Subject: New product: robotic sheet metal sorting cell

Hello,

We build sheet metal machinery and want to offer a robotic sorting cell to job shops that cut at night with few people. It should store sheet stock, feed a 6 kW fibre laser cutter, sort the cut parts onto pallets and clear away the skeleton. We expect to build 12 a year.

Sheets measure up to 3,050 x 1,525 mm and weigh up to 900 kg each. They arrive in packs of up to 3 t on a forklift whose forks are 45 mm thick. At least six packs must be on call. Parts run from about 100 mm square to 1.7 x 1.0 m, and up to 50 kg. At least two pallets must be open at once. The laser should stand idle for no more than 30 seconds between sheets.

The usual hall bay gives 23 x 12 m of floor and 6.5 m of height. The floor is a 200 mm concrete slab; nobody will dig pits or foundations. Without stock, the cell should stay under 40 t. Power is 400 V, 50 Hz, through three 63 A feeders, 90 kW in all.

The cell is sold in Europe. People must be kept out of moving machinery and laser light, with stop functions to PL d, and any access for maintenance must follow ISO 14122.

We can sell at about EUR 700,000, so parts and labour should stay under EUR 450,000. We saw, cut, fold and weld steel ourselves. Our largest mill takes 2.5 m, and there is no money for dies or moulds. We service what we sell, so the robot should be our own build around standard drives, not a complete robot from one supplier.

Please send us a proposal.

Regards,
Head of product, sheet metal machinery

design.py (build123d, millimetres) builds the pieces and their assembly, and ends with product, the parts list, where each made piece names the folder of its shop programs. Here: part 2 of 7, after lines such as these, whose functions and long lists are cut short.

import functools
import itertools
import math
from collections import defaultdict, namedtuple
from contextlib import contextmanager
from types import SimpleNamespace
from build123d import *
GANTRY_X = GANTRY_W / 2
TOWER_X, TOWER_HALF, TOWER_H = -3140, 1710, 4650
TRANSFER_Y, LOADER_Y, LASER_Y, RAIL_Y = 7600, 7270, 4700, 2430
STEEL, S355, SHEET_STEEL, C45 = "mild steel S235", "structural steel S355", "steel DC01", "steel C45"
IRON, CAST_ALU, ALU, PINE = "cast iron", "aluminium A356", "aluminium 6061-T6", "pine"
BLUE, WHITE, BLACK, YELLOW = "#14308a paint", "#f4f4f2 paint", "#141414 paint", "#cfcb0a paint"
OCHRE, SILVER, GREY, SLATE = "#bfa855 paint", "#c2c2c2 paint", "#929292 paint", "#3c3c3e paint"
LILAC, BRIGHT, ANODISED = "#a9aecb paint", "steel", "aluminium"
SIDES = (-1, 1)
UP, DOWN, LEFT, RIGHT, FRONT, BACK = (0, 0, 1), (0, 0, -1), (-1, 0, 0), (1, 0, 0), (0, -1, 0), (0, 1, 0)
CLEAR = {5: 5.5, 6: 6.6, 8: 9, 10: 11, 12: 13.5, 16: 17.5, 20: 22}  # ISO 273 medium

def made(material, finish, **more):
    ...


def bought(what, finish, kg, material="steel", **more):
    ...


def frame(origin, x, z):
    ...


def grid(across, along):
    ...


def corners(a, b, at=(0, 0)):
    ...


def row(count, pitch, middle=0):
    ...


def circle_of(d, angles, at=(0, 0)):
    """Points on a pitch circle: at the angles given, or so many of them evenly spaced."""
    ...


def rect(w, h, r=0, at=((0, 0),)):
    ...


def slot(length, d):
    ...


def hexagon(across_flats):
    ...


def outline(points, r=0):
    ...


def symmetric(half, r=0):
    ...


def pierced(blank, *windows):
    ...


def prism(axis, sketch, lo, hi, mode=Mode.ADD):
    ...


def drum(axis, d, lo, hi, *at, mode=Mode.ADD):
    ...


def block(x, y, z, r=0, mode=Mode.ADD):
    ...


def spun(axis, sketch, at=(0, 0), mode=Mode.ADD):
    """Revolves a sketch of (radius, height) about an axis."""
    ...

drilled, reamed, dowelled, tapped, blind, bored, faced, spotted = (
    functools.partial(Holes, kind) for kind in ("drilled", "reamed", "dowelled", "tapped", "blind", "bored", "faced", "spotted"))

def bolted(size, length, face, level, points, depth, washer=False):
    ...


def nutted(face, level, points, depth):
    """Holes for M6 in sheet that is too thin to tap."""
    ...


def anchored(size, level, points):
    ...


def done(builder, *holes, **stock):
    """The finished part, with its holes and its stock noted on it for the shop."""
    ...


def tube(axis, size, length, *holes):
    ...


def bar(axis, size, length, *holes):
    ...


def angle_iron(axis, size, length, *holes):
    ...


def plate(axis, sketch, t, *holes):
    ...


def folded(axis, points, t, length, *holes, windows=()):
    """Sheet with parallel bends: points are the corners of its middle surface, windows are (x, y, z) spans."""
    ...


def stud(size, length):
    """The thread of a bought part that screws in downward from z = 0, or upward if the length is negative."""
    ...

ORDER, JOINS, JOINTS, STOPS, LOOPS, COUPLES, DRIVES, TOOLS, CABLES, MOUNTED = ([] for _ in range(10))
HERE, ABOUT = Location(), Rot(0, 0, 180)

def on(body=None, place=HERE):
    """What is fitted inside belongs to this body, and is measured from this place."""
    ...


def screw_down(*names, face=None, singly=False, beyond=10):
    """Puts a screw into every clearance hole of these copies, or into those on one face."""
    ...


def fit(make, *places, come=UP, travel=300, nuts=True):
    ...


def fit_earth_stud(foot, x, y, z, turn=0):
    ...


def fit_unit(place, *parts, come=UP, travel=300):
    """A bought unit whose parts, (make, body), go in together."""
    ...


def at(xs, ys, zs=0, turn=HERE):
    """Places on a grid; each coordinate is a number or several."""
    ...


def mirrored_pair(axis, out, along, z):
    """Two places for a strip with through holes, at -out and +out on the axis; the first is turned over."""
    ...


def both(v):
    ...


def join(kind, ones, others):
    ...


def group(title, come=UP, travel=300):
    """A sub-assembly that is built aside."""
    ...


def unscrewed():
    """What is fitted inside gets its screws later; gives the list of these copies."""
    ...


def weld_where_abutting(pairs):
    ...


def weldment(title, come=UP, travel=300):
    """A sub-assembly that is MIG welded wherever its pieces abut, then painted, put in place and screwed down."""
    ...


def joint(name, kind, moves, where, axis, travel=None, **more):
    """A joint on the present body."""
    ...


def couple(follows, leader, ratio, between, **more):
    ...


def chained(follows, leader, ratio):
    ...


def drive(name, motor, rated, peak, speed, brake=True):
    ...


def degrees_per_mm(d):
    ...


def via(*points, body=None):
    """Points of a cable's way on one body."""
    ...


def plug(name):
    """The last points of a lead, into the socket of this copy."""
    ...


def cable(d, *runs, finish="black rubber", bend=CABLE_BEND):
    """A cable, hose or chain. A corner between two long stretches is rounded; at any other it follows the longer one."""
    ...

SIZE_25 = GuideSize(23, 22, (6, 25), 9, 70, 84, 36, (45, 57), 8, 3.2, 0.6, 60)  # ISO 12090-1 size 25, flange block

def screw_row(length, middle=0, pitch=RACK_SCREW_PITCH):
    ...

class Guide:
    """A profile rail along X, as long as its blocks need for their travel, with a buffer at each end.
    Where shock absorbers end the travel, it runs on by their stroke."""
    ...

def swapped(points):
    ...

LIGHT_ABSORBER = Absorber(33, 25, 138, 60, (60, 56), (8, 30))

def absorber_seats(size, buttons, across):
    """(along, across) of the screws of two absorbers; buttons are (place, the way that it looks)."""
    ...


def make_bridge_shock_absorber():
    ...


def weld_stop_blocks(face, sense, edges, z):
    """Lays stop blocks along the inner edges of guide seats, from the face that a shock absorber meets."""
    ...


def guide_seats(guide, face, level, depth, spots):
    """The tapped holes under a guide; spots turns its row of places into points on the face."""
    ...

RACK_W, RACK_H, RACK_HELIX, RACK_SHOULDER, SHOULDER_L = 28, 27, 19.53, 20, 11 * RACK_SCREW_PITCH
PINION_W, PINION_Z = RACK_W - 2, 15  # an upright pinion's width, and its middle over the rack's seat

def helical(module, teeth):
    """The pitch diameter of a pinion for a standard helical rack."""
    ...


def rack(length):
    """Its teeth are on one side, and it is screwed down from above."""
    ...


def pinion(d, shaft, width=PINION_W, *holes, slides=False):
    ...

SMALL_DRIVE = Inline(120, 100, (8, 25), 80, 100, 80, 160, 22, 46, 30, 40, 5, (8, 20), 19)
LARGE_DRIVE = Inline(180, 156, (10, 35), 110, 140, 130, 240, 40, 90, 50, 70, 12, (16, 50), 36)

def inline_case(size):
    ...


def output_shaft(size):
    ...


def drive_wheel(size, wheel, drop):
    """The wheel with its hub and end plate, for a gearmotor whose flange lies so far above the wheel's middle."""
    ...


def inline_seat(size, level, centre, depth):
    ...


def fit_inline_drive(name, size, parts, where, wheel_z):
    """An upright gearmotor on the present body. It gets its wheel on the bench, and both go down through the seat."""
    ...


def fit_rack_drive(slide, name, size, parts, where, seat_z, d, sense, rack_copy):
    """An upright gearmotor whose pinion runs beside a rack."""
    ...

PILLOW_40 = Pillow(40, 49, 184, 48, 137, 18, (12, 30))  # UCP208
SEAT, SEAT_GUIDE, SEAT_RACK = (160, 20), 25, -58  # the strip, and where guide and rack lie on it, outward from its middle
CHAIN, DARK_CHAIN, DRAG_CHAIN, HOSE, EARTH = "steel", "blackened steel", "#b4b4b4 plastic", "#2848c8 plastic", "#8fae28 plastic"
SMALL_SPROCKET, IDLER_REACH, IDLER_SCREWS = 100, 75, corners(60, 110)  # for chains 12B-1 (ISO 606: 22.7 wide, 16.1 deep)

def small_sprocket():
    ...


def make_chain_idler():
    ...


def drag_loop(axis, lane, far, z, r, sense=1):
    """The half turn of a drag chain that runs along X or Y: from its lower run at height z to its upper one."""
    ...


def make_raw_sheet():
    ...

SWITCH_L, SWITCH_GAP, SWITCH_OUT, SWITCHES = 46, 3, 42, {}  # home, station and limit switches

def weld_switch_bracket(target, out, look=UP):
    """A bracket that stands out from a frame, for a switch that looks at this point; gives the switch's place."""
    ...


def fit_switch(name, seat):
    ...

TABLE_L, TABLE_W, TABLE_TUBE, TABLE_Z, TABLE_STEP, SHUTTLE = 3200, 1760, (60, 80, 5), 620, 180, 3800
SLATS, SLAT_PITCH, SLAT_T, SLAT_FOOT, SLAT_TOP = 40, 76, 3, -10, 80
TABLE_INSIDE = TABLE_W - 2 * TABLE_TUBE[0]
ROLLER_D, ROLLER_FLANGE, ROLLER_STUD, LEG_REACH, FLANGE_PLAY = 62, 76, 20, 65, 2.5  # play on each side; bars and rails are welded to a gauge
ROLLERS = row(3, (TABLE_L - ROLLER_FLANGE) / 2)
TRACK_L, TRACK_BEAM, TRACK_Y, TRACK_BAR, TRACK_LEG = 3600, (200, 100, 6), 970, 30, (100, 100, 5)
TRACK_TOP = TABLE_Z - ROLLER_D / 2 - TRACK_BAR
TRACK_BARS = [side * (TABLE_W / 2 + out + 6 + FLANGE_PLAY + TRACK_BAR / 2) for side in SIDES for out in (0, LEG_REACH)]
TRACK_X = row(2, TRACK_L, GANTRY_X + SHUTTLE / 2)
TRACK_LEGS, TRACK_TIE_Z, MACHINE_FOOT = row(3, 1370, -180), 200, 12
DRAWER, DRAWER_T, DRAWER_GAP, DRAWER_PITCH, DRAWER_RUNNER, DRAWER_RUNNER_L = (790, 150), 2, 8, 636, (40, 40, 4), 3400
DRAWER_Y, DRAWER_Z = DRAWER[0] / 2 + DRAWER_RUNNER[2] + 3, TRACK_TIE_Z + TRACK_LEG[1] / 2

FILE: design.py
TABLE_STOP, TABLE_CHAIN_Y, TABLE_CHAIN_Z, SPROCKET_OUT = (100, 60, 4), 884, TRACK_TOP + TRACK_BAR / 2, 150
SHUTTLE_MOTOR_Z = TRACK_TOP + TRACK_BAR + TABLE_STOP[1] + 12
BED_BEAM, BED_Y, BED_X, BED_L, BED_TOP = (160, 200, 8), 1150, 6150, 3640, 1020
HEAD_OFFSET = -248
BRIDGE_X = GANTRY_X + SHUTTLE - HEAD_OFFSET
X_GUIDE = Guide(SIZE_25, both(125), both(1525), LIGHT_ABSORBER.stroke)
Y_GUIDE, Z_GUIDE = Guide(SIZE_25, both(80), both(763)), Guide(SIZE_25, [0], (-188, 62))
X_GUIDE_Y, X_RACK_Y, LASER_PINION, X_RACK_L, Y_RACK_L = 40, -50, helical(2, 30), 3150, 1620
X_MOTOR = (200, X_RACK_Y - RACK_W / 2 - LASER_PINION / 2)
BRIDGE, BRIDGE_L, BRIDGE_SKIM, ALU_T = (200, 200, 12), 2280, 1, 20
BRIDGE_Z = BED_TOP + SIZE_25.height + ALU_T
BRIDGE_TOP = BRIDGE_Z + BRIDGE[1] - BRIDGE_SKIM
# Two shock absorbers hang under each shoe. They meet stop blocks on the seat's inner edge, under the pinion's way
BRIDGE_ABSORBER_Y, BRIDGE_STOP_Z = -110, BED_TOP - 25
BRIDGE_BUTTONS = [(BED_X - BRIDGE_X + side * 140, side) for side in SIDES]
Y_GUIDE_X, Y_RACK_X = (-60, 15), 72
Y_MOTOR = (Y_RACK_X + RACK_W / 2 + LASER_PINION / 2, 0)
Z_FACE, Z_BLOCK, Z_GUIDE_Y, Z_SPAN, SCREW_X = -150, 1270, 80, (-280, 210), -169
HEAD_SCREWS, NUT_SCREWS, SCREW_BEARING_Z = corners(120, 80, (0, -140)), grid(both(22), [0]), 150
# Drag chains keep the fibre's bends at 200. Each tray: the chain's lane, and the height of its floor.
FIBRE_BEND, LASER_CARRIER, X_TRAY, Y_TRAY, BRIDGE_MAST_Y, SADDLE_MAST = 200, 44, (1194, 1400), (250, 1150), 1070, (155, -115)


@made(STEEL, SILVER)
def make_table_side():
    w = TABLE_TUBE[0] - ROLLER_STUD
    return tube("X", (w, *TABLE_TUBE[1:]), TABLE_L, drilled(CLEAR[ROLLER_STUD], "+Y", w / 2, grid(ROLLERS, [0]), TABLE_TUBE[2]))


@made(STEEL, SILVER)
def make_roller_pad():
    return bar("X", (ROLLER_STUD, 60), 60, tapped(ROLLER_STUD, "+Y", ROLLER_STUD / 2, [(0, 0)], ROLLER_STUD))


@made(STEEL, SILVER)
def make_table_end():
    return tube("Y", TABLE_TUBE, TABLE_INSIDE)


@made(STEEL, SLATE)
def make_slat_holder():
    slots = rect(SLAT_T + 0.3, 60, at=grid(row(SLATS, SLAT_PITCH), [SLAT_FOOT + 30]))
    return plate("Y", pierced(rect(TABLE_L - 2 * TABLE_TUBE[0], 70, at=[(0, -5)]), slots), 3)


@made(STEEL, "dark steel")
def make_slat():
    half, teeth = TABLE_INSIDE / 2 - 0.5, row(27, 60)
    crest = [p for y in teeth for p in ((y - 30, SLAT_TOP - 20), (y - 4, SLAT_TOP), (y + 4, SLAT_TOP))]
    return plate("X", outline([(-half, SLAT_FOOT), (-half, SLAT_TOP - 20), *crest, (teeth[-1] + 30, SLAT_TOP - 20), (half, SLAT_TOP - 20), (half, SLAT_FOOT)]), SLAT_T)


@made(STEEL, SILVER)
def make_table_leg():
    knee, top = LEG_REACH - ROLLER_STUD, TABLE_STEP + 30
    return plate("X", outline([(knee, -35), (LEG_REACH, -35), (LEG_REACH, top), (-ROLLER_STUD, top), (-ROLLER_STUD, top - 60), (knee, top - 100)]), 40,
                 tapped(ROLLER_STUD, "+Y", LEG_REACH, [(0, 0)], ROLLER_STUD))


@bought("flanged track roller 62 on a stud M20, sealed", BRIGHT, 0.85, threads=stud(ROLLER_STUD, ROLLER_STUD))
def make_table_roller():
    with BuildPart() as p:
        for d, lo, hi in ((ROLLER_STUD, -ROLLER_STUD, 0), (36, 0, 1), (ROLLER_D, 6, 34)):
            drum("Z", d, lo, hi)
        spun("Z", lathe_outline([(ROLLER_FLANGE / 2, 1), (ROLLER_FLANGE / 2, 4), (ROLLER_D / 2, 6)]))
        prism("Z", hexagon(10), 28, 34, Mode.SUBTRACT)
        return done(p)


@made(STEEL, WHITE)
def make_track_beam():
    return tube("X", TRACK_BEAM, TRACK_L)


@made(STEEL, SILVER)
def make_track_bar():
    return bar("X", (TRACK_BAR, TRACK_BAR), TRACK_L)


@made(STEEL, WHITE)
def make_track_leg():
    return tube("Z", TRACK_LEG, TRACK_TOP - TRACK_BEAM[1] - MACHINE_FOOT)


@made(STEEL, WHITE)
def make_track_tie():
    return tube("Y", TRACK_LEG, 2 * TRACK_Y - TRACK_LEG[1])


@made(STEEL, GREY)
def make_machine_foot():
    return plate("Z", rect(280, 170, 15), MACHINE_FOOT, anchored(16, MACHINE_FOOT, [(112, 0)]))


@made(STEEL, WHITE)
def make_table_stop():
    return tube("Y", TABLE_STOP, 2 * TRACK_Y + TRACK_BEAM[0])


@made(SHEET_STEEL, WHITE)
def make_table_skirt():
    return folded("X", [(-40, 100), (1.5, 100), (1.5, TRACK_TOP + 25)], 3, 3320)


@made(SHEET_STEEL, GREY)
def make_slag_drawer():
    half, skin = (DRAWER[0] - DRAWER_T) / 2, DRAWER_T / 2
    return folded("X", [(-half, DRAWER[1]), (-half, skin), (half, skin), (half, DRAWER[1])], DRAWER_T, DRAWER_PITCH - DRAWER_GAP - 2 * DRAWER_T)


@made(SHEET_STEEL, GREY)
def make_drawer_end():
    return plate("X", pierced(rect(*DRAWER, at=[(0, DRAWER[1] / 2)]), rect(120, 32, 15, grid(both(200), [DRAWER[1] - 40]))), DRAWER_T)


@made(STEEL, GREY)
def make_drawer_hook():
    return plate("Y", outline([(0, -40), (0, 3), (16, 3), (16, -20), (32, -20), (32, 22), (-25, 22), (-25, -20)]), 6)


@made(STEEL, WHITE)
def make_drawer_runner():
    return angle_iron("X", DRAWER_RUNNER, DRAWER_RUNNER_L)


@made(SHEET_STEEL, WHITE)
def make_track_apron():
    """Closes the enclosure's rear opening under the tables, and laps its wall from inside. It is notched for the chain's inner strand."""
    top = SHUTTER_Z + 14
    beams = rect(TRACK_BEAM[0], 2 * TRACK_BEAM[1], 1.5 * TRACK_BEAM[2], grid(both(TRACK_Y), [TRACK_TOP]))
    strand = rect(34, TRACK_BAR, 3, [(TABLE_CHAIN_Y - SMALL_SPROCKET / 2, TABLE_CHAIN_Z)])
    return plate("X", pierced(symmetric([(OPENING[0] + 25, 0), (OPENING[0] + 25, top)]), beams, strand), CABIN_T)


@made(STEEL, WHITE)
def make_shuttle_motor_plate():
    return plate("Z", rect(300, 200, 10, [(SPROCKET_OUT - 45, 0)]), 12, *inline_seat(LARGE_DRIVE, 12, (SPROCKET_OUT, 0), 12))


@made(STEEL, WHITE)
def make_shuttle_idler_plate():
    return plate("Z", rect(240, 140, 10, [(70 - SPROCKET_OUT, 0)]), 20, tapped(8, "-Z", 0, shifted(IDLER_SCREWS, (-SPROCKET_OUT, 0)), 20))


SHUTTLE_GEARMOTOR = "brake motor 400 V 2.2 kW, 1400 rpm, with absolute encoder, on a planetary gearbox 25:1"


@bought(SHUTTLE_GEARMOTOR, SLATE, 26)
def make_shuttle_gearmotor():
    return inline_case(LARGE_DRIVE)


@bought(SHUTTLE_GEARMOTOR, BRIGHT, 1)
def make_shuttle_gearmotor_shaft():
    return output_shaft(LARGE_DRIVE)


@bought("sprocket 12B, 16 teeth, on a long hub with keyed bore 40 H7 and end plate", BRIGHT, 2.3)
def make_chain_sprocket():
    return drive_wheel(LARGE_DRIVE, small_sprocket(), SHUTTLE_MOTOR_Z - TABLE_CHAIN_Z)


@made(STEEL, WHITE)
def make_bed_post():
    return tube("Z", (160, 160, 8), BED_TOP - SEAT[1] - BED_BEAM[1] - MACHINE_FOOT)


@made(STEEL, WHITE)
def make_bed_beam():
    return tube("X", BED_BEAM, BED_L)


@made(STEEL, WHITE)
def make_bed_seat():
    def spots(y):
        return lambda xs: [(BRIDGE_X - BED_X + x, y) for x in xs]

    return bar("X", SEAT, BED_L, *guide_seats(X_GUIDE, "+Z", 10, 20, spots(X_GUIDE_Y)), tapped(8, "+Z", 10, spots(X_RACK_Y)(screw_row(X_RACK_L, X_MOTOR[0])), 20))


@X_GUIDE.rail_entry
def make_bridge_guide_rail():
    return X_GUIDE.rail()


@Y_GUIDE.rail_entry
def make_cross_guide_rail():
    return Y_GUIDE.rail()


@Z_GUIDE.rail_entry
def make_head_guide_rail():
    return Z_GUIDE.rail()


FINE_RACK_SET = "helical rack and pinion set, module 2, 30 teeth"
BRIDGE_GEARMOTOR = "servo gearmotor 400 V 2 kW, 6.4 Nm, planetary 5:1, with 24 V brake and absolute encoder"
HEAD_MOTOR, HEAD_SCREW = "AC servo motor 400 V 400 W, 1.3 Nm, with 24 V brake and absolute encoder", "ball screw 16 x 10 with block nut, fixed bearing and coupling"


@bought(FINE_RACK_SET, "blackened steel", 18)
def make_bridge_rack():
    return rack(X_RACK_L)


@bought(FINE_RACK_SET, "blackened steel", 9.4)
def make_saddle_rack():
    return rack(Y_RACK_L)


@bought(FINE_RACK_SET, BRIGHT, 0.68)
def make_fine_pinion():
    return drive_wheel(SMALL_DRIVE, pinion(LASER_PINION, SMALL_DRIVE.shaft), BRIDGE_Z - BED_TOP - PINION_Z)


@bought(BRIDGE_GEARMOTOR, SLATE, 9)
def make_bridge_gearmotor():
    return inline_case(SMALL_DRIVE)


@bought(BRIDGE_GEARMOTOR, BRIGHT, 0.36)
def make_bridge_gearmotor_shaft():
    return output_shaft(SMALL_DRIVE)


@made(ALU, SILVER)
def make_bridge_shoe():
    """The near one lies turned over."""
    return plate("Z", rect(490, 250, 15, [(35, -45)]), ALU_T, *inline_seat(SMALL_DRIVE, ALU_T, X_MOTOR, ALU_T),
                 tapped(LIGHT_ABSORBER.screw[0], "+Z", ALU_T, absorber_seats(LIGHT_ABSORBER, BRIDGE_BUTTONS, BRIDGE_ABSORBER_Y), ALU_T),
                 *[bolted(8, 35, *face, X_GUIDE.block_holes(X_GUIDE_Y), ALU_T) for face in (("+Z", ALU_T), ("-Z", 0))])


@made(ALU, SILVER)
def make_bridge_beam():
    """Its top is milled flat after welding, for both guides and the rack."""
    top, wall = BRIDGE[1] / 2 - BRIDGE_SKIM, BRIDGE[2] - BRIDGE_SKIM
    stock = tube("Y", BRIDGE, BRIDGE_L)
    with BuildPart() as p:
        add(stock)
        prism("Z", rect(BRIDGE[0], BRIDGE_L), top, top + BRIDGE_SKIM, Mode.SUBTRACT)
        return done(p, *guide_seats(Y_GUIDE, "+Z", top, wall, lambda ys: grid(Y_GUIDE_X, ys)),
                    tapped(8, "+Z", top, grid([Y_RACK_X], screw_row(Y_RACK_L)), wall), **stock.stock, skimmed=top)


def chain_mast(axis, reach, tray, foot_z):
    """Holds the moving end of a drag chain over its tray."""
    h = tray[1] + 2 * FIBRE_BEND - foot_z
    shape = outline([(-30, 0), (30, 0), (30, h - 45), (reach + 45, h - 45), (reach + 45, h), (-30, h)])
    return plate(axis, shape, 12, tapped(6, "+" + axis, 6, grid(row(2, 50, reach), [h - 20]), 12))


@made(ALU, SILVER)
def make_bridge_mast():
    return chain_mast("X", X_TRAY[0] - BRIDGE_MAST_Y, X_TRAY, BRIDGE_Z)


@made(ALU, SILVER)
def make_saddle_mast():
    return chain_mast("Y", Y_TRAY[0] - SADDLE_MAST[0], Y_TRAY, BRIDGE_TOP + SIZE_25.height + ALU_T)


@made("aluminium 5052-H32", SILVER)
def make_bridge_chain_tray():
    inner = BRIDGE[0] / 2 + 1.5 - Y_TRAY[0]
    return folded("Y", [(inner, 60), (inner, -1.5), (55, -1.5), (55, 60)], 3, 1050)


@made(ALU, SILVER)
def make_saddle():
    return plate("Z", rect(320, 260, at=[(Z_FACE + ALU_T + 160, 0)]), ALU_T, bolted(8, 35, "+Z", ALU_T, swapped(Y_GUIDE.block_holes(*Y_GUIDE_X)), ALU_T),
                 *inline_seat(SMALL_DRIVE, ALU_T, Y_MOTOR, ALU_T))


@made(ALU, SILVER)
def make_saddle_apron():
    return plate("X", rect(260, Z_SPAN[1] - Z_SPAN[0], at=[(0, sum(Z_SPAN) / 2)]), ALU_T,
                 *guide_seats(Z_GUIDE, "-X", -ALU_T / 2, ALU_T, lambda zs: grid(both(Z_GUIDE_Y), zs)),
                 tapped(6, "-X", -ALU_T / 2, shifted(NUT_SCREWS, (0, SCREW_BEARING_Z)), ALU_T))


@made(ALU, SILVER)
def make_head_motor_plate():
    return plate("Z", rect(78, 100, 6), 12, drilled(SERVO_60.pilot + 0.4, "+Z", 12, [(0, 0)], 12), tapped(5, "+Z", 12, circle_of(SERVO_60.pcd, 4), 12))


@made(ALU, ANODISED)
def make_head_slide():
    return plate("X", rect(240, 250, 10, [(0, -80)]), 12, bolted(8, 30, "-X", -6, swapped(Z_GUIDE.block_holes(*both(Z_GUIDE_Y))), 12),
                 bolted(6, 25, "-X", -6, NUT_SCREWS, 12), tapped(8, "-X", -6, HEAD_SCREWS, 12))


@bought(HEAD_MOTOR, BLACK, 1.5)
def make_servo_60():
    return servo_case(SERVO_60)


@bought(HEAD_MOTOR, BRIGHT, 0.24)
def make_rotor_60():
    return servo_rotor(SERVO_60)


@bought(HEAD_SCREW, BRIGHT, 0.7)
def make_ball_screw_spindle():
    return input_gear(SERVO_60, 16, 450)


@bought(HEAD_SCREW, BRIGHT, 0.55)
def make_ball_screw_nut():
    with BuildPart() as p:
        block((Z_FACE - SIZE_25.height - SCREW_X, 15), both(30), both(20))
        drum("Z", 16.1, *both(20), mode=Mode.SUBTRACT)
        return done(p, tapped(6, "-X", Z_FACE - SIZE_25.height - SCREW_X, NUT_SCREWS, 18))


@bought(HEAD_SCREW, "blackened steel", 0.35)
def make_ball_screw_support():
    with BuildPart() as p:
        block((-15, Z_FACE - SCREW_X), both(30), both(12))
        drum("Z", 16.1, *both(12), mode=Mode.SUBTRACT)
        return done(p, bolted(6, 50, "-X", -15, NUT_SCREWS, 15 + Z_FACE - SCREW_X))


@bought("fibre laser cutting head 6 kW with autofocus and capacitive height sensor", SLATE, 6, "aluminium")
def make_cutting_head():
    with BuildPart() as p:
        block((42, 50), both(72), (-195, -85))
        block((-45, 45), both(45), (-270, -60), 10)
        spun("Z", lathe_outline([(3, -380), (14, -360), (16, -335), (36, -290), (36, -20), (20, -10), (20, 60)]))
        return done(p, bolted(8, 20, "-X", 42, HEAD_SCREWS, 8))


def build_table(body, x, z, upper):
    with on(body, Pos(x, 0, z)), group(body):
        with weldment("table frame") as parts:
            fit(make_table_side, *[turn * Pos(0, (TABLE_W - TABLE_TUBE[0] - ROLLER_STUD) / 2, 0) for turn in (HERE, ABOUT)])
            fit(make_table_end, *at(both((TABLE_L - TABLE_TUBE[0]) / 2), 0))
            if upper:
                fit(make_table_leg, *[turn * Pos(r, TABLE_W / 2, -TABLE_STEP) for turn in (HERE, ABOUT) for r in ROLLERS])
            else:
                fit(make_roller_pad, *at(ROLLERS, both((TABLE_W - ROLLER_STUD) / 2)))
            fit(make_slat_holder, *at(0, row(3, TABLE_INSIDE / 2 - 1.5)))
        rollers = [fit(make_table_roller, *[frame((r, side * (TABLE_W / 2 + upper * LEG_REACH), TABLE_Z - z), RIGHT, (0, side, 0)) for r in ROLLERS],
                       come=(0, side, 0), travel=30) for side in SIDES][0]
        slats = fit(make_slat, *at(row(SLATS, SLAT_PITCH), 0))
        join("rests", slats, parts[-3:])
        if upper:
            join("rests", fit(make_raw_sheet, Pos(0, 0, SLAT_TOP)), [slats[k] for k in (1, 13, 26, 37)])
    return rollers


def fit_drawers(end, runners):
    """Each row is laid from its inner end outward, so that a drawer's hook drops over the one before."""
    face = (DRAWER_PITCH - DRAWER_GAP) / 2
    for side, pair in zip(SIDES, runners):
        for k in reversed(range(TABLE_L // DRAWER_PITCH)):
            x = end * (TRACK_L / 2 - TABLE_STOP[0] - 10 - (k + 0.5) * DRAWER_PITCH)
            with on(place=Pos(x, side * DRAWER_Y, DRAWER_Z + DRAWER_RUNNER[2]) * (ABOUT if end > 0 else HERE)), weldment("slag drawer"):
                join("rests", fit(make_slag_drawer), pair)
                fit(make_drawer_end, *at(both(face - DRAWER_T / 2), 0))
                fit(make_drawer_hook, Pos(face - DRAWER_T, 0, DRAWER[1]))


def build_tables():
    beam_z, stop_x, stop_top = TRACK_TOP - TRACK_BEAM[1] / 2, (TRACK_L - TABLE_STOP[0]) / 2, TRACK_TOP + TRACK_BAR + TABLE_STOP[1]
    stops, bridge_stops = [], []
    for x, end in zip(TRACK_X, SIDES):
        with on(place=Pos(x, 0, 0)):
            with weldment("table track"):
                fit(make_machine_foot, *at(TRACK_LEGS, -TRACK_Y, turn=Rot(0, 0, -90)), *at(TRACK_LEGS, TRACK_Y, turn=Rot(0, 0, 90)))
                fit(make_track_leg, *at(TRACK_LEGS, both(TRACK_Y), MACHINE_FOOT))
                fit(make_track_tie, *at(TRACK_LEGS, 0, TRACK_TIE_Z))
                runners = [fit(make_drawer_runner, *[Pos(end * (TRACK_L - DRAWER_RUNNER_L) / 2, y, DRAWER_Z) * turn * Pos(0, -DRAWER_Y, 0) for turn in (HERE, ABOUT)])
                           for y in both(DRAWER_Y)]
                fit(make_track_beam, *at(0, both(TRACK_Y), beam_z))
                fit(make_track_bar, *at(0, TRACK_BARS, TRACK_TOP + TRACK_BAR / 2))
                stops += fit(make_table_stop, Pos(end * stop_x, 0, stop_top - TABLE_STOP[1] / 2))
                fit(make_shuttle_motor_plate if end > 0 else make_shuttle_idler_plate, Pos(end * stop_x, TABLE_CHAIN_Y, stop_top))
                seat = weld_switch_bracket((end * (stop_x - 90), TRACK_BEAM[0] / 2 + SWITCH_OUT - TRACK_Y, TABLE_Z - TABLE_TUBE[1] / 2), BACK)
                if end < 0:
                    fit(make_track_apron, Pos(CABIN_X + CABIN_T / 2 - x, 0, 0), come=DOWN)
                    for side, turn in zip(SIDES, (ABOUT, HERE)):
                        fit(make_table_skirt, Pos(-60, side * (TRACK_Y + TRACK_BEAM[0] / 2), 0) * turn, come=(0, side, 0))
                else:
                    posts = row(3, 1370, BED_X - x)
                    fit(make_machine_foot, *at(posts, both(BED_Y)))
                    fit(make_bed_post, *at(posts, both(BED_Y), MACHINE_FOOT))
                    fit(make_bed_beam, *at(BED_X - x, both(BED_Y), BED_TOP - SEAT[1] - BED_BEAM[1] / 2))
                    fit(make_bed_seat, *mirrored_pair("Y", BED_Y, BED_X - x, BED_TOP - SEAT[1] / 2))
                    for (button, sense), run in zip(BRIDGE_BUTTONS, X_GUIDE.travel):
                        bridge_stops += weld_stop_blocks(BRIDGE_X - x + run + button, sense, both(BED_Y - SEAT[0] / 2), BRIDGE_STOP_Z)
            fit_switch("table in" if end > 0 else "table out", seat)
            fit_drawers(end, runners)
    for body, x, upper, travel in (("lower table", GANTRY_X, False, (0, SHUTTLE)), ("upper table", GANTRY_X + SHUTTLE, True, (-SHUTTLE, 0))):
        rollers = build_table(body, x, TABLE_Z + upper * TABLE_STEP, upper)
        joint(body, "slide", body, (x, 0, TABLE_Z), RIGHT, travel, lifts_off=True, after={"shutter": SHUTTER_STROKE})
        STOPS.extend({"joint": body, "at": travel[k], "between": [rollers[k], stops[k]]} for k in (0, -1))
    near, far, r = TRACK_X[0] - stop_x - SPROCKET_OUT, TRACK_X[1] + stop_x + SPROCKET_OUT, SMALL_SPROCKET / 2 + 6
    motor, _ = fit_inline_drive("shuttle sprocket", LARGE_DRIVE, (make_shuttle_gearmotor, make_shuttle_gearmotor_shaft, make_chain_sprocket),
                                (far, TABLE_CHAIN_Y, SHUTTLE_MOTOR_Z), TABLE_CHAIN_Z)
    fit(make_chain_idler, Pos(near, TABLE_CHAIN_Y, stop_top) * Rot(180, 0, 0), come=DOWN, travel=60)
    with on(place=Pos(0, TABLE_CHAIN_Y, TABLE_CHAIN_Z)):
        lower, upper = (via(*[(x + end, y, z) for end in both(ROLLERS[-1])], body=body)
                        for x, y, z, body in ((GANTRY_X, -r, 0, "lower table"), (GANTRY_X + SHUTTLE, r, 5, "upper table")))
        idle, driven = (via(*[(x + end * a, b, 0) for a, b in circle_of(2 * r, row(5, 45))]) for x, end in ((near, -1), (far, 1)))
        cable(12, lower[:1], idle, upper[:1], finish=CHAIN)
        for strand, table in ((driven[1::-1], lower), (driven[3:], upper)):
            cable(12, via((far + r, 0, 0), body="shuttle sprocket"), strand, table[1:], finish=CHAIN)
    chained("shuttle sprocket", "lower table", degrees_per_mm(SMALL_SPROCKET))
    chained("upper table", "lower table", -1)
    drive("lower table", motor, 6700, 12000, 290)  # 15 Nm x 25 x 0.9 on a radius of 50
    return bridge_stops

def build_bridge(entry, stops):
    with on(place=Pos(BRIDGE_X, 0, 0)):
        joint("cut X", "slide", "bridge", (0, 0, BED_TOP), RIGHT, X_GUIDE.travel)
        for y in both(BED_Y + X_GUIDE_Y):
            X_GUIDE.lay(make_bridge_guide_rail, Pos(0, y, BED_TOP), "cut X", "bridge")
        racks = fit(make_bridge_rack, *at(X_MOTOR[0], both(BED_Y + X_RACK_Y), BED_TOP))
        (lane, x_run), (y_lane, y_run) = [(across, z + LASER_CARRIER / 2) for across, z in (X_TRAY, Y_TRAY)]
        mast_x = BRIDGE[0] / 2 + 6
        carrier = via((-mast_x, lane, x_run), *drag_loop("X", lane, X_GUIDE.travel[1] / 2, x_run, FIBRE_BEND)) + via((-mast_x, lane, x_run + 2 * FIBRE_BEND), body="bridge")
        cable(LASER_CARRIER, carrier, finish=DRAG_CHAIN)
        feed = entry + via((2150, 1225, 30), (2100, 1225, x_run - 55), (-900, 1225, x_run - 55), (-1150, 1215, x_run - 260), (-1350, 1200, x_run - 120), (-1100, lane, x_run)) + carrier
        with on("bridge"):
            with group("buffered bridge"):
                with unscrewed(), weldment("bridge"):
                    shoes = fit(make_bridge_shoe, Pos(0, -BED_Y, BRIDGE_Z) * Rot(180, 0, 0), Pos(0, BED_Y, BRIDGE_Z - ALU_T))
                    fit(make_bridge_beam, Pos(0, 0, BRIDGE_Z + BRIDGE[1] / 2))
                    fit(make_bridge_mast, Pos(-mast_x, BRIDGE_MAST_Y, BRIDGE_Z))
                    fit(make_bridge_chain_tray, Pos(Y_TRAY[0], 375, Y_TRAY[1]), come=RIGHT)
                seats = [frame((x, y, BRIDGE_Z - ALU_T), (sense, 0, 0), DOWN) for x, sense in BRIDGE_BUTTONS for y in both(BED_Y + BRIDGE_ABSORBER_Y)]
                absorbers = fit(make_bridge_shock_absorber, *seats, come=DOWN, travel=60)
            STOPS.extend({"joint": "cut X", "at": X_GUIDE.travel[k], "between": [absorbers[k], stops[k]]} for k in (0, -1))
            for shoe, face in zip(shoes, ("-Z", "+Z")):
                screw_down(shoe, face=face)
            feed += via((-300, 1100, 1750), (-200, 1000, 1560), (100, 950, 1420))
            for side, name, toothed in zip(SIDES, ("near bridge pinion", "far bridge pinion"), racks):
                motor = fit_rack_drive("cut X", name, SMALL_DRIVE, (make_bridge_gearmotor, make_bridge_gearmotor_shaft, make_fine_pinion),
                                       (X_MOTOR[0], side * (BED_Y + X_MOTOR[1]), BRIDGE_Z), BED_TOP, LASER_PINION, side, toothed)
                cable(10, feed, via((112, 930, 1240), (112, side * 940, 1235)) if side < 0 else [], plug(motor[0])[1:])
            drive("cut X", motor, 1930, 5800, 2000)  # two motors of 6.4 Nm x 5 x 0.96 on a radius of 31.8; one is named for both
            joint("cut Y", "slide", "saddle", (0, 0, BRIDGE_TOP), BACK, Y_GUIDE.travel)
            for x in Y_GUIDE_X:
                Y_GUIDE.lay(make_cross_guide_rail, frame((x, 0, BRIDGE_TOP), BACK, UP), "cut Y", "saddle")
            toothed, = fit(make_saddle_rack, frame((Y_RACK_X, 0, BRIDGE_TOP), BACK, UP))
            carrier = (via((y_lane, SADDLE_MAST[1], y_run), *drag_loop("Y", y_lane, Y_GUIDE.travel[1] / 2 - 70, y_run, FIBRE_BEND))
                       + via((y_lane, SADDLE_MAST[1], y_run + 2 * FIBRE_BEND), body="saddle"))
            cable(LASER_CARRIER, carrier, finish=DRAG_CHAIN)
            feed += via((140, 930, y_run + 60), (140, 750, y_run), (140, -250, y_run), (160, -500, y_run + 20), (330, -480, y_run + 20), (y_lane + 20, -250, y_run)) + carrier
        with on("saddle"):
            top = BRIDGE_TOP + SIZE_25.height + ALU_T
            with weldment("saddle"):
                fit(make_saddle, Pos(0, 0, top - ALU_T))
                fit(make_saddle_apron, Pos(Z_FACE + ALU_T / 2, 0, Z_BLOCK), come=LEFT)
                fit(make_head_motor_plate, Pos(SCREW_X, 0, Z_BLOCK + Z_SPAN[1]))
                fit(make_saddle_mast, Pos(*SADDLE_MAST, top))
            motor = fit_rack_drive("cut Y", "saddle pinion", SMALL_DRIVE, (make_bridge_gearmotor, make_bridge_gearmotor_shaft, make_fine_pinion),
                                   (*Y_MOTOR, top), BRIDGE_TOP, LASER_PINION, 1, toothed)
            drive("cut Y", motor, 965, 2900, 2000)
            feed += via((200, -300, 1660), (50, -220, 1800), (-40, -40, 1820))
            cable(8, feed, via((-15, 30, 1640), (-10, 0, 1540)), plug(motor[0]))
            joint("cut Z", "slide", "cutting head", (Z_FACE, 0, Z_BLOCK), UP, Z_GUIDE.travel, after={"shutter": SHUTTER_STROKE, "lower table": SHUTTLE})
            for y in both(Z_GUIDE_Y):
                Z_GUIDE.lay(make_head_guide_rail, frame((Z_FACE, y, Z_BLOCK), UP, LEFT), "cut Z", "cutting head")
            fit(make_ball_screw_support, Pos(SCREW_X, 0, Z_BLOCK + SCREW_BEARING_Z), come=LEFT, travel=60)
            motor, spindle = fit_servo("head screw", Pos(SCREW_X, 0, Z_BLOCK + Z_SPAN[1] + 12), make_servo_60, make_rotor_60, make_ball_screw_spindle, 460)
            cable(8, feed, via((-220, 70, 1680)), plug(motor[0]))
        with on("cutting head", Pos(0, 0, Z_BLOCK)):
            nut, = fit(make_ball_screw_nut, Pos(SCREW_X, 0, 0), come=DOWN, travel=260)
            fit(make_head_slide, Pos(Z_FACE - SIZE_25.height - 6, 0, 0), come=LEFT)
            fit(make_cutting_head, Pos(HEAD_OFFSET, 0, 0), come=LEFT)
            cable(16, feed, via((HEAD_OFFSET, 0, 400), (HEAD_OFFSET, 0, 60)), finish="#e0c020 plastic", bend=200)
            for d, y in ((12, 0), (6, -25), (6, 25)):  # cutting gas, and cooling water there and back
                cable(d, feed, via((HEAD_OFFSET - 40, y + 90, 400), (HEAD_OFFSET - 100, y, 100), (HEAD_OFFSET - 95, y, -80), (HEAD_OFFSET - 45, y, -120)), finish=HOSE)
        couple("head screw", "cut Z", -36, [spindle, nut], unit=True)
        drive("cut Z", motor, 730, 2200, 500)  # 1.3 Nm on a lead of 10


# Enclosure
CABIN_X, BAY, BAYS, CABIN_HALF, CABIN_T, PLINTH_H = 3790, 1410, 3, 1350, 3, 100
WALL_HEIGHTS, WALL_DEPTH, SEAM = (1000, 100, 486), 60, 8
CABIN_H = PLINTH_H + sum(WALL_HEIGHTS) + WALL_HEIGHTS[2]
BAY_X = row(BAYS, BAY, CABIN_X + BAYS * BAY / 2)
# Every joint of walls and roof lies on a post or bow of the frame, which laps both panels and keeps the laser's light in
SEAM_POST, ROOF_BOW = (60, 40, 3), (60, 60, 3)
SEAM_X, SEAM_POST_Y = [CABIN_X + SEAM_POST[0] / 2, *[x + BAY / 2 for x in BAY_X]], CABIN_HALF - WALL_DEPTH - SEAM_POST[1] / 2
WALL_SCREWS, WALL_SCREW_Y = both(550), 40
HATCH, HATCH_Z = (980, 500), 505
HATCH_SCREWS, HATCH_LOCK, FUME_DUCT, COLLAR_L = grid([-475], both(170)), (430, -30), 300, 60
OPENING, FRONT_T = (1090, 960), 8  # half the width, and the height, of the way in for the tables
SHUTTER_Z, SHUTTER_H, SHUTTER_STROKE, SHUTTER_GAP = 560, 425, 400, 4
LIFTER, LIFTER_SCREWS, YOKE_SCREWS = (50, 160, 500), corners(140, 440, (0, 250)), grid([0], both(25))
LIFTER_Z = SHUTTER_Z + SHUTTER_H + CABIN_T / 2 + 20 + SHUTTER_STROKE
VENT_SCREWS = corners(440, 440)
PORTAL_X, FRONT_WALL_X, LEFT_FRONT, RIGHT_FRONT = CABIN_X + BAYS * BAY, 8560, 8650, 8760
DOORWAY, DOOR_Z, DOOR_GUIDE = (-680, 430), (90, 2060), Guide(SIZE_25, (-560, 260), (0, 866))  # on rails like the saddle's
DOOR_Y, DOOR_WINDOWS, DOOR_SWITCH_AT = sum(DOORWAY) / 2, ((1300, 380), (1800, 100)), (DOORWAY[0] - 60, 800)
DOOR_OPENING, DOOR_LAP = (DOORWAY[1] - DOORWAY[0], 1830), 30
LOCK_SCREWS, TONGUE_SCREWS = grid([0], (-130, 30)), grid([85], both(15))
CONSOLE_AT, CONSOLE_SCREWS, LAMP_AT, LAMP_SCREWS = (930, 1450), corners(560, 1000), (-1080, 1180), grid([0], both(560))


def wall_tray(h, *holes, **more):
    skin = CABIN_T / 2
    return folded("X", [(WALL_DEPTH, skin), (skin, skin), (skin, h - skin), (WALL_DEPTH, h - skin)], CABIN_T, BAY - SEAM - 2 * CABIN_T, *holes, **more)


def shifted(points, by):
    return [(a + by[0], b + by[1]) for a, b in points]


@made(SHEET_STEEL, WHITE)
def make_lower_wall():
    opening = ((30 - HATCH[0] / 2, HATCH_LOCK[0] - 20), (-5, 8), row(2, HATCH[1] - 60, HATCH_Z))
    return wall_tray(WALL_HEIGHTS[0], bolted(6, 12, "+Z", CABIN_T, grid(WALL_SCREWS, [WALL_SCREW_Y]), CABIN_T),
                     nutted("-Y", 0, shifted([*HATCH_SCREWS, HATCH_LOCK], (0, HATCH_Z)), CABIN_T), windows=[opening])


@made(SHEET_STEEL, WHITE)
def make_wall_band():
    return wall_tray(WALL_HEIGHTS[1])


@made(SHEET_STEEL, WHITE)
def make_upper_wall():
    return wall_tray(WALL_HEIGHTS[2], nutted("+Z", WALL_HEIGHTS[2], grid(WALL_SCREWS, [WALL_SCREW_Y]), CABIN_T))


@made(STEEL, WHITE)
def make_wall_end():
    """Closes the end of a wall panel, and bears on the post behind the joint."""
    return bar("Z", (CABIN_T, WALL_DEPTH), CABIN_H - PLINTH_H)


@made(STEEL, WHITE)
def make_seam_post():
    return tube("Z", SEAM_POST, CABIN_H - CABIN_T)


@made(STEEL, WHITE)
def make_roof_bow():
    return tube("Y", ROOF_BOW, 2 * SEAM_POST_Y - SEAM_POST[1])


def hatch(*holes):
    face = ("-Y", -CABIN_T / 2)
    return plate("Y", rect(*HATCH, 15), CABIN_T, bolted(6, 12, *face, HATCH_SCREWS, CABIN_T), drilled(CLEAR[6], *face, [HATCH_LOCK], CABIN_T), *holes)


@made(SHEET_STEEL, WHITE)
def make_service_hatch():
    return hatch()


@made(SHEET_STEEL, WHITE)
def make_extraction_hatch():
    return hatch(drilled(FUME_DUCT - 10, "-Y", -CABIN_T / 2, [(0, 0)], CABIN_T))


@bought("weld-on duct collar 300", "zinc steel", 0.9)
def make_duct_collar():
    return ring(FUME_DUCT, FUME_DUCT - 4, COLLAR_L)


@bought("wing grip screw M6 x 12", "black plastic", 0.08, "PA6", threads=stud(6, 12))
def make_hatch_latch():
    with BuildPart() as p:
        drum("Z", 6, -12, 0)
        prism("Z", slot(60, 40), 0, 16)
        return done(p)


@made(SHEET_STEEL, SILVER)
def make_plinth():
    skin, screws = CABIN_T / 2, [x + s for x in row(BAYS, BAY) for s in WALL_SCREWS]
    return folded("X", [(112, skin), (10, skin), (10, PLINTH_H - skin), (WALL_DEPTH, PLINTH_H - skin)], CABIN_T, BAYS * BAY,
                  anchored(10, CABIN_T, grid(row(3, 1900), [92])), nutted("+Z", PLINTH_H, grid(screws, [WALL_SCREW_Y]), CABIN_T))


@made(SHEET_STEEL, WHITE)
def make_rear_wall():
    face = ("-X", -CABIN_T / 2)
    return plate("X", symmetric([OPENING, (OPENING[0], 0), (CABIN_HALF, 0), (CABIN_HALF, CABIN_H + CABIN_T)]), CABIN_T,
                 nutted(*face, shifted(LIFTER_SCREWS, (0, LIFTER_Z)), CABIN_T), drilled(30, *face, [(0, LIFTER_Z + LIFTER[2] / 2)], CABIN_T))


@made(SHEET_STEEL, WHITE)
def make_shutter():
    """Shuts the beam in while the laser cuts; its lower corners are notched for the tracks and chains."""
    flange = shifted(YOKE_SCREWS, (SHUTTER_GAP - LIFTER[0] / 2, 0))
    return folded("Y", [(0, 0), (0, SHUTTER_H), (-40, SHUTTER_H)], CABIN_T, 2 * OPENING[0] + 40, bolted(6, 12, "-Z", SHUTTER_H - CABIN_T / 2, flange, CABIN_T),
                  windows=[(both(5), row(2, 400, side * 1000), both(35)) for side in SIDES])


@bought("light-tight brush seal for laser guards in a bonded back, trimmed to the tracks", BLACK, 1.2, "PA6")
def make_shutter_seal():
    """Closes the shutter's notches and lower edge; the shuttle's chain fills the top of two slits, and the apron lies behind the rest."""
    beams = rect(TRACK_BEAM[0] + 1, TRACK_BEAM[1] + 1, at=grid(both(TRACK_Y), [TRACK_TOP - TRACK_BEAM[1] / 2 - SHUTTER_Z]))
    bars = rect(TRACK_BAR + 1, TRACK_BAR + 1, at=grid(TRACK_BARS, [TRACK_TOP + TRACK_BAR / 2 - SHUTTER_Z]))
    slits = rect(14, 100, at=grid(row(2, SMALL_SPROCKET + 12, TABLE_CHAIN_Y), [TABLE_CHAIN_Z - SHUTTER_Z - 37]))
    with BuildPart() as p:
        prism("X", pierced(rect(2 * OPENING[0] + 40, 110, at=[(0, 15)]), beams, bars, slits), -8, 0)
        return done(p)


SHUTTER_CYLINDER = "guided air cylinder, bore 40, stroke 400, with 24 V valve, rod lock and reed switches"


@bought(SHUTTER_CYLINDER, ANODISED, 7, "aluminium")
def make_shutter_cylinder():
    with BuildPart() as p:
        prism("Z", rect(*LIFTER[:2], 3), 0, LIFTER[2])
        drum("Z", 16.1, 0, LIFTER[2] - 20, *grid([0], row(3, 50)), mode=Mode.SUBTRACT)
        drum("Z", 40, 50, 71 + SHUTTER_STROKE, mode=Mode.SUBTRACT)
        return done(p, drilled(11, "-X", -LIFTER[0] / 2, LIFTER_SCREWS, 9), bolted(6, 50, "-X", 9 - LIFTER[0] / 2, LIFTER_SCREWS, LIFTER[0] - 9),
                    socket=[(x, 0, LIFTER[2] / 2) for x in (100, LIFTER[0] / 2)])


@bought(SHUTTER_CYLINDER, BRIGHT, 3)
def make_shutter_piston():
    with BuildPart() as p:
        prism("Z", rect(30, 130, 4), -SHUTTER_STROKE - 20, -SHUTTER_STROKE)
        drum("Z", 16, -SHUTTER_STROKE, 70, *grid([0], row(3, 50)))
        drum("Z", 39.9, 50, 70)
        return done(p, tapped(6, "-Z", -SHUTTER_STROKE - 20, YOKE_SCREWS, 16))


def roof(*holes):
    return plate("Z", rect(BAY - SEAM, 2 * CABIN_HALF - 10), CABIN_T, *holes, bolted(6, 12, "+Z", CABIN_T, grid(WALL_SCREWS, both(CABIN_HALF - WALL_SCREW_Y)), CABIN_T))


@made(SHEET_STEEL, WHITE)
def make_plain_roof():
    return roof()


@made(SHEET_STEEL, WHITE)
def make_vented_roof():
    return roof(drilled(200, "+Z", CABIN_T, [(0, 0)], CABIN_T), nutted("+Z", CABIN_T, VENT_SCREWS, CABIN_T))


@bought("light-tight roof ventilator 230 V 60 W on a flange", WHITE, 9)
def make_roof_ventilator():
    with BuildPart() as p:
        prism("Z", rect(490, 490, 10), 0, 4)
        prism("X", symmetric([(150, 0), (150, 200), (95, 270)]), *both(115))
        prism("X", symmetric([(148, 0), (148, 199), (94, 268)]), *both(113), Mode.SUBTRACT)
        prism("X", rect(180, 16, at=grid([0], row(4, 36, 130))), 110, 116, Mode.SUBTRACT)
        return done(p, bolted(6, 12, "+Z", 4, VENT_SCREWS, 4))


def pillar(side, front, jamb):
    y = side * (CABIN_HALF - CABIN_T / 2)
    flange = [(PORTAL_X + CABIN_T / 2, across) for across in (side * (CABIN_HALF - WALL_DEPTH), y)]
    return [*flange, (front - 60, y), (front, y - side * 60), (front, jamb + side * 50), (front - 50, jamb), (FRONT_WALL_X, jamb)]


PILLARS = pillar(-1, LEFT_FRONT, DOORWAY[0] - 20), pillar(1, RIGHT_FRONT, DOORWAY[1] + 20)
PORTAL = (-FRONT_WALL_X, 0)  # the portal's pieces have their origin on the front wall


def pillar_sheet(points, front, centre, screws):
    face = front - FRONT_WALL_X + CABIN_T / 2
    return folded("Z", shifted(points, PORTAL), CABIN_T, CABIN_H - 8, nutted("+X", face, shifted(screws, centre), CABIN_T), drilled(30, "+X", face, [centre], CABIN_T))


@made(SHEET_STEEL, WHITE)
def make_left_pillar():
    return pillar_sheet(PILLARS[0], LEFT_FRONT, LAMP_AT, LAMP_SCREWS)


@made(SHEET_STEEL, WHITE)
def make_console_pillar():
    return pillar_sheet(PILLARS[1], RIGHT_FRONT, CONSOLE_AT, CONSOLE_SCREWS)


@made(SHEET_STEEL, WHITE)
def make_door_header():
    """Covers the ends of the upper door guide's screws."""
    return folded("Y", [(0, -55), (70, -55), (70, 55), (0, 55)], CABIN_T, DOOR_OPENING[0])


def portal_plan():
    front = [(x + 2, y * (CABIN_HALF + 1) / CABIN_HALF) for x, y in [*PILLARS[0][2:4], (LEFT_FRONT, DOORWAY[1] + 15), *PILLARS[1][5:1:-1]]]
    return outline(shifted([(PORTAL_X, front[0][1]), *front, (PORTAL_X, front[-1][1])], PORTAL))


@made(SHEET_STEEL, WHITE)
def make_portal_roof():
    return plate("Z", portal_plan(), CABIN_T)


@made(STEEL, SILVER)
def make_portal_sill():
    posts = rect(SEAM_POST[0] + 4, SEAM_POST[1] + 2, at=grid([PORTAL_X + PORTAL[0]], both(SEAM_POST_Y)))
    return plate("Z", pierced(portal_plan(), posts), 8, anchored(10, 8, grid([-400], both(1100))))


@made(STEEL, WHITE)
def make_front_wall():
    face = ("-X", -FRONT_T / 2)
    doorway = rect(*DOOR_OPENING, 20, [(DOOR_Y, sum(DOOR_Z) / 2)])
    return plate("X", pierced(rect(2 * (CABIN_HALF - CABIN_T), CABIN_H - 8, at=[(0, CABIN_H / 2 - 4)]), doorway, rect(160, 40, 15, [(DOOR_Y, 27)])), FRONT_T,
                 *guide_seats(DOOR_GUIDE, *face, FRONT_T, lambda ys: grid(ys, DOOR_Z)), drilled(40, *face, grid((LAMP_AT[0], CONSOLE_AT[0]), [27]), FRONT_T),
                 tapped(6, *face, shifted(LOCK_SCREWS, DOOR_SWITCH_AT), FRONT_T))


@bought("light-tight brush seal for laser guards in an aluminium holder 20 x 36, mitred", BLACK, 3.5, "aluminium")
def make_door_seal():
    """It fills the gap between the wall and the leaf all round the doorway."""
    with BuildPart() as p:
        prism("X", pierced(*[rect(*[side + DOOR_LAP + w for side in DOOR_OPENING]) for w in (20, -20)]), 0, SIZE_25.height)
        return done(p)


GUARD_LOCK = "guard locking switch 24 V with its tongue: two channels, locked by spring, with escape release"


@bought(GUARD_LOCK, "#e0c020 plastic", 0.5, "aluminium")
def make_door_switch():
    tongue = -SIZE_25.height - CABIN_T
    with BuildPart() as p:
        prism("X", rect(40, 190, 4, [(0, -50)]), -56, 0)
        block((tongue - 10, tongue + 2), (-12, 20), both(12), mode=Mode.SUBTRACT)
        return done(p, drilled(11, "-X", -56, LOCK_SCREWS, 14), bolted(6, 50, "-X", -42, LOCK_SCREWS, 42), socket=[(-20, 0, -200), (-20, 0, -145)])


@bought(GUARD_LOCK, BRIGHT, 0.15)
def make_door_tongue():
    with BuildPart() as p:
        prism("X", outline([(-8, -6), (0, -10), (70, -10), (70, -26), (100, -26), (100, 26), (70, 26), (70, 10), (0, 10), (-8, 6)]), -8, 0)
        return done(p, tapped(6, "+X", 0, TONGUE_SCREWS, 8))


@made(SHEET_STEEL, SILVER)
def make_sliding_door():
    leaf = rect(DOOR_OPENING[0] + 2 * DOOR_LAP, DOOR_Z[1] - DOOR_Z[0] + 86, 10, [(DOOR_Y, sum(DOOR_Z) / 2)])
    return plate("X", pierced(leaf, *[rect(720, h - 40, 20, [(DOOR_Y, z)]) for z, h in DOOR_WINDOWS]), CABIN_T,
                 bolted(8, 20, "-X", -CABIN_T / 2, DOOR_GUIDE.block_holes(*DOOR_Z), CABIN_T), nutted("+X", CABIN_T / 2, [(DOORWAY[0] + 70, 1050)], CABIN_T),
                 bolted(6, 12, "+X", CABIN_T / 2, shifted(TONGUE_SCREWS, DOOR_SWITCH_AT), CABIN_T))


def window(h):
    with BuildPart() as p:
        prism("X", rect(760, h, 25), 0, 6)
        return done(p)


@bought("laser safety window OD 6, 760 x 380", "#a8b0a8 plastic", 2.1, "acrylic")
def make_door_window():
    return window(DOOR_WINDOWS[0][1])


@bought("laser safety window OD 6, 760 x 100", "#505850 plastic", 0.55, "acrylic")
def make_door_light():
    return window(DOOR_WINDOWS[1][1])


@bought("CNC operator panel 24 V with screen, keyboard and stop button", GREY, 18, "aluminium")
def make_laser_console():
    with BuildPart() as p:
        prism("X", rect(600, 1040, 20), 0, 4)
        prism("X", pierced(rect(540, 700, 15, [(0, 130)]), rect(420, 600, 0, [(0, 130)])), 0, 40)
        prism("Y", outline([(0, -470), (170, -450), (170, -410), (0, -300)]), *both(265))
        drum("X", 40, 0, 45, (210, -260))
        drum("X", 22, 0, 20, *grid(row(5, 60, -80), [-260]))
        return done(p, bolted(6, 12, "+X", 4, CONSOLE_SCREWS, 4))


@bought("LED status strip 24 V 10 W", "#606060 plastic", 0.9, "PC")
def make_status_lamp():
    with BuildPart() as p:
        prism("X", rect(70, 1170, 20), 0, 8)
        return done(p, bolted(6, 25, "+X", 8, LAMP_SCREWS, 8))


def build_enclosure():
    with weldment("plinth frame", travel=1700):
        fit(make_plinth, Pos(BAY_X[1], -CABIN_HALF, 0), Pos(BAY_X[1], CABIN_HALF, 0) * ABOUT)
        fit(make_rear_wall, Pos(CABIN_X - CABIN_T / 2, 0, 0), come=LEFT)
        posts = fit(make_seam_post, *at(SEAM_X, both(SEAM_POST_Y), CABIN_T))
        fit(make_roof_bow, *at(SEAM_X, 0, CABIN_H - ROOF_BOW[1] / 2), Pos(SEAM_X[0], 0, 1050), come=RIGHT)
    weld_where_abutting(grid(fit(make_drag_chain_tray, Pos(SEAM_X[2], *X_TRAY) * Rot(0, 0, 90), come=RIGHT, travel=TRAY_L), posts))
    lifter = fit_unit(Pos(CABIN_X - CABIN_T - LIFTER[0] / 2, 0, LIFTER_Z), (make_shutter_cylinder, None), (make_shutter_piston, "shutter"), come=LEFT, travel=60)
    with on("shutter", Pos(CABIN_X - CABIN_T - SHUTTER_GAP, 0, SHUTTER_Z)):
        blade = fit(make_shutter, come=LEFT, travel=60)
        join("glue", fit(make_shutter_seal, Pos(-CABIN_T / 2, 0, 0), travel=100), blade)
    joint("shutter", "slide", "shutter", (CABIN_X, 0, SHUTTER_Z), UP, (0, SHUTTER_STROKE))
    STOPS.extend({"joint": "shutter", "at": end, "between": lifter} for end in (0, SHUTTER_STROKE))
    drive("shutter", lifter, 570, 630, 200)  # 0.6 MPa on the rod side
    with on(place=Pos(FRONT_WALL_X, 0, 8)), group("portal with door", come=RIGHT):
        with unscrewed() as portal, weldment("portal"):
            fit(make_portal_sill, Pos(0, 0, -8))
            wall = fit(make_front_wall, Pos(-FRONT_T / 2, 0, 0))
            fit(make_left_pillar)
            fit(make_console_pillar)
            fit(make_door_header, Pos(0, DOOR_Y, DOOR_Z[1]))
            fit(make_portal_roof, Pos(0, 0, CABIN_H - 8))
        join("glue", fit(make_door_seal, Pos(-FRONT_T - SIZE_25.height, DOOR_Y, sum(DOOR_Z) / 2), come=LEFT, travel=30), wall)
        fit_earth_stud(portal[0], -260, -400, 0, -90)
        fit(make_door_switch, Pos(-FRONT_T, *DOOR_SWITCH_AT), come=LEFT, travel=30)
        fit(make_laser_console, Pos(RIGHT_FRONT - FRONT_WALL_X + CABIN_T / 2, *CONSOLE_AT), come=RIGHT)
        fit(make_status_lamp, Pos(LEFT_FRONT - FRONT_WALL_X + CABIN_T / 2, *LAMP_AT), come=RIGHT)
        joint("door", "slide", "door", (0, DOOR_Y, DOOR_Z[1]), BACK, DOOR_GUIDE.travel)
        for z in DOOR_Z:
            DOOR_GUIDE.lay(make_cross_guide_rail, frame((-FRONT_T, 0, z), BACK, LEFT), "door", "door", end=-1)
        with on("door", Pos(-FRONT_T - SIZE_25.height, 0, 0)):
            with unscrewed():
                leaf = fit(make_sliding_door, Pos(-CABIN_T / 2, 0, 0), come=LEFT, travel=100)
            screw_down(*leaf, face="-X")
            fit(make_door_tongue, Pos(-CABIN_T, *DOOR_SWITCH_AT), come=BACK, travel=40)
            screw_down(*leaf, face="+X")
            for make_window, (z, _) in zip((make_door_window, make_door_light), DOOR_WINDOWS):
                join("glue", fit(make_window, Pos(-CABIN_T, DOOR_Y, z) * ABOUT, come=LEFT), leaf)
            fit(make_hatch_latch, frame((0, DOORWAY[0] + 70, 1050), UP, RIGHT), come=RIGHT)
    screw_down(*portal, singly=True)
    for x, turn in grid(BAY_X, (HERE, ABOUT)):
        with on(place=Pos(x, 0, PLINTH_H) * turn * Pos(0, -CABIN_HALF, 0)):
            with weldment("side wall"):
                for make_tray, z in zip((make_lower_wall, make_wall_band, make_upper_wall, make_upper_wall), itertools.accumulate(WALL_HEIGHTS, initial=0)):
                    fit(make_tray, Pos(0, 0, z), nuts=z in (0, sum(WALL_HEIGHTS)))
                fit(make_wall_end, *at(both((BAY - SEAM - CABIN_T) / 2), WALL_DEPTH / 2))
            if turn is ABOUT and x == BAY_X[1]:
                with weldment("extraction hatch", come=FRONT, travel=50):
                    fit(make_extraction_hatch, Pos(0, -CABIN_T / 2, HATCH_Z))
                    fit(make_duct_collar, frame((0, -CABIN_T, HATCH_Z), UP, FRONT), come=FRONT)
            else:
                fit(make_service_hatch, Pos(0, -CABIN_T / 2, HATCH_Z), come=FRONT, travel=50)
            fit(make_hatch_latch, frame((HATCH_LOCK[0], -CABIN_T, HATCH_Z + HATCH_LOCK[1]), UP, FRONT), come=FRONT, travel=50)
    for x, make_roof in zip(BAY_X, (make_plain_roof, make_vented_roof, make_vented_roof)):
        with weldment("roof"):
            fit(make_roof_bow, *at(row(2, 800, x), 0, CABIN_H - 30))
            fit(make_roof, Pos(x, 0, CABIN_H))
    fit(make_roof_ventilator, *at(BAY_X[1:], 0, CABIN_H + CABIN_T))


def build_laser():
    with on("floor", Pos(0, LASER_Y, 0)):
        bridge_stops = build_tables()
        entry = via(*[(FRONT_WALL_X + x, y, z) for x, y, z in ((1545, -800, 150), (1200, -700, 15), (300, DOOR_Y, 30), (30, DOOR_Y, 35), (-150, DOOR_Y, 35), (-300, 300, 30))])
        build_bridge(entry, bridge_stops)
        fit_earth_stud("Machine foot-17", BED_X + 1480, 60 - BED_Y, MACHINE_FOOT, 180)
        build_enclosure()
        cable(8, entry, via((8000, -900, 30)), plug("Earth stud-1"), finish=EARTH)
        cable(8, entry[:-1], via((8300, -220, 30)), plug("Earth stud-2"), finish=EARTH)
        cable(5, entry[:-1], via((8380, -300, 30), (8450, -780, 35), (8532, -780, 250), (8532, -740, 480)), plug("Door switch-1"))
        cable(5, entry, via((7900, -835, 30), (7650, -835, 430), (7330, -835, 470)), plug(SWITCHES["table in"]))
        cable(12, entry, via((7900, 600, 30), (7850, 650, 800), (7560, 700, 900)), plug("Shuttle gearmotor-1"))
        for (y, z), front in ((CONSOLE_AT, RIGHT_FRONT), (LAMP_AT, LEFT_FRONT)):
            with on(place=Pos(FRONT_WALL_X, y, 0)):
                cable(8, entry[:-1], via((-200, -y / 5, 35), (-60, 0, 35), (15, 0, 35), (45, 0, 120), (45, 0, z - 100), (front - FRONT_WALL_X - 20, 0, z + 8), (front - FRONT_WALL_X + 2, 0, z + 8)))
        overhead = entry + via((8320, 1260, 30), (8320, 1260, 2080), (8000, 60, CABIN_H - 80))
        cable(12, overhead, via((CABIN_X + 200, 0, CABIN_H - 80)), plug("Shutter cylinder-1"))
        for x in BAY_X[1:]:
            cable(8, overhead, via((x + 150, 0, CABIN_H - 80), (x, 0, CABIN_H), (x - 113, 0, CABIN_H + 150)))


# ======================================================================================================================
# Cassettes and the transfer cart
# ======================================================================================================================

CASSETTE, CASSETTE_TUBE, CASSETTE_RIBS = (3160, 1560), (60, 100, 5), 5
RIB_X, RIB_L = row(CASSETTE_RIBS, (CASSETTE[0] - CASSETTE_TUBE[0]) / (CASSETTE_RIBS - 1)), CASSETTE[1] - 2 * CASSETTE_TUBE[0]
CASSETTE_RIB, END_RIB, CASSETTE_H = (50, 150, 4), (100, 120, 5), 160  # the ribs stand 50 over the beams, so that a forklift's forks come out from under a pack
SKID_W, SKID_SCREWS, LIP_X, LATCH_HOLE = 76, grid([0], both(550)), 1600, 32  # slide strips run with 4 of play between the lips of every runner
LATCH, LATCH_STROKE, LATCH_SCREWS = (62, 80, 75), 30, corners(56, 40, (0, -38))  # pins that rise into the cassette's beams
SLING_HOLES = (*both(650), *both(1110))
LIFT_LEVEL = 675  # of the runners on the in-feed track, the lowered lift and the cart
CART_X, CART_AXLES, CART_BEAM, CART_BEAM_Y, CART_RUNNER = -3090, both(1100), (100, 100, 5), 540, (90, 50, 10)
CART_TRAVEL, CART_TOP, STOP_BLOCK = (TOWER_X - CART_X, GANTRY_X - CART_X), LIFT_LEVEL - CART_RUNNER[2], (40, 30, 120)
CART_WHEEL, CART_WHEEL_Y, FLOOR_RAIL, FLOOR_RAIL_L, SLEEPER_T = 160, 650, (40, 50), 4000, 12
CART_BEARINGS = row(2, 120, CART_WHEEL_Y)  # one on each side of a wheel: the axle bends with 270 Nm there, and its middle carries torque only
FLOOR_RAIL_Y, CART_AXLE_Z = CART_WHEEL_Y + 4.5 + FLANGE_PLAY, SLEEPER_T + FLOOR_RAIL[1] + CART_WHEEL / 2
CART_DECK = CART_AXLE_Z + PILLOW_40.height + 20 + CART_BEAM[1]


@made(S355, GREY)
def make_cassette_beam():
    return tube("X", CASSETTE_TUBE, CASSETTE[0], drilled(LATCH_HOLE, "-Z", -CASSETTE_TUBE[1] / 2, grid(row(3, LATCH_X), [0]), CASSETTE_TUBE[2]),
                drilled(25, "-Y", -CASSETTE_TUBE[0] / 2, grid(SLING_HOLES, [0]), CASSETTE_TUBE[0]))


@made(STEEL, GREY)
def make_cassette_rib():
    return tube("Y", CASSETTE_RIB, RIB_L)


@made(STEEL, GREY)
def make_cassette_end_rib():
    """The sheets' ends lie on it by 45."""
    return tube("Y", END_RIB, RIB_L, tapped(5, "-Z", -END_RIB[1] / 2, shifted(SKID_SCREWS, ((END_RIB[0] - CASSETTE_TUBE[0]) / 2, 0)), END_RIB[2]))
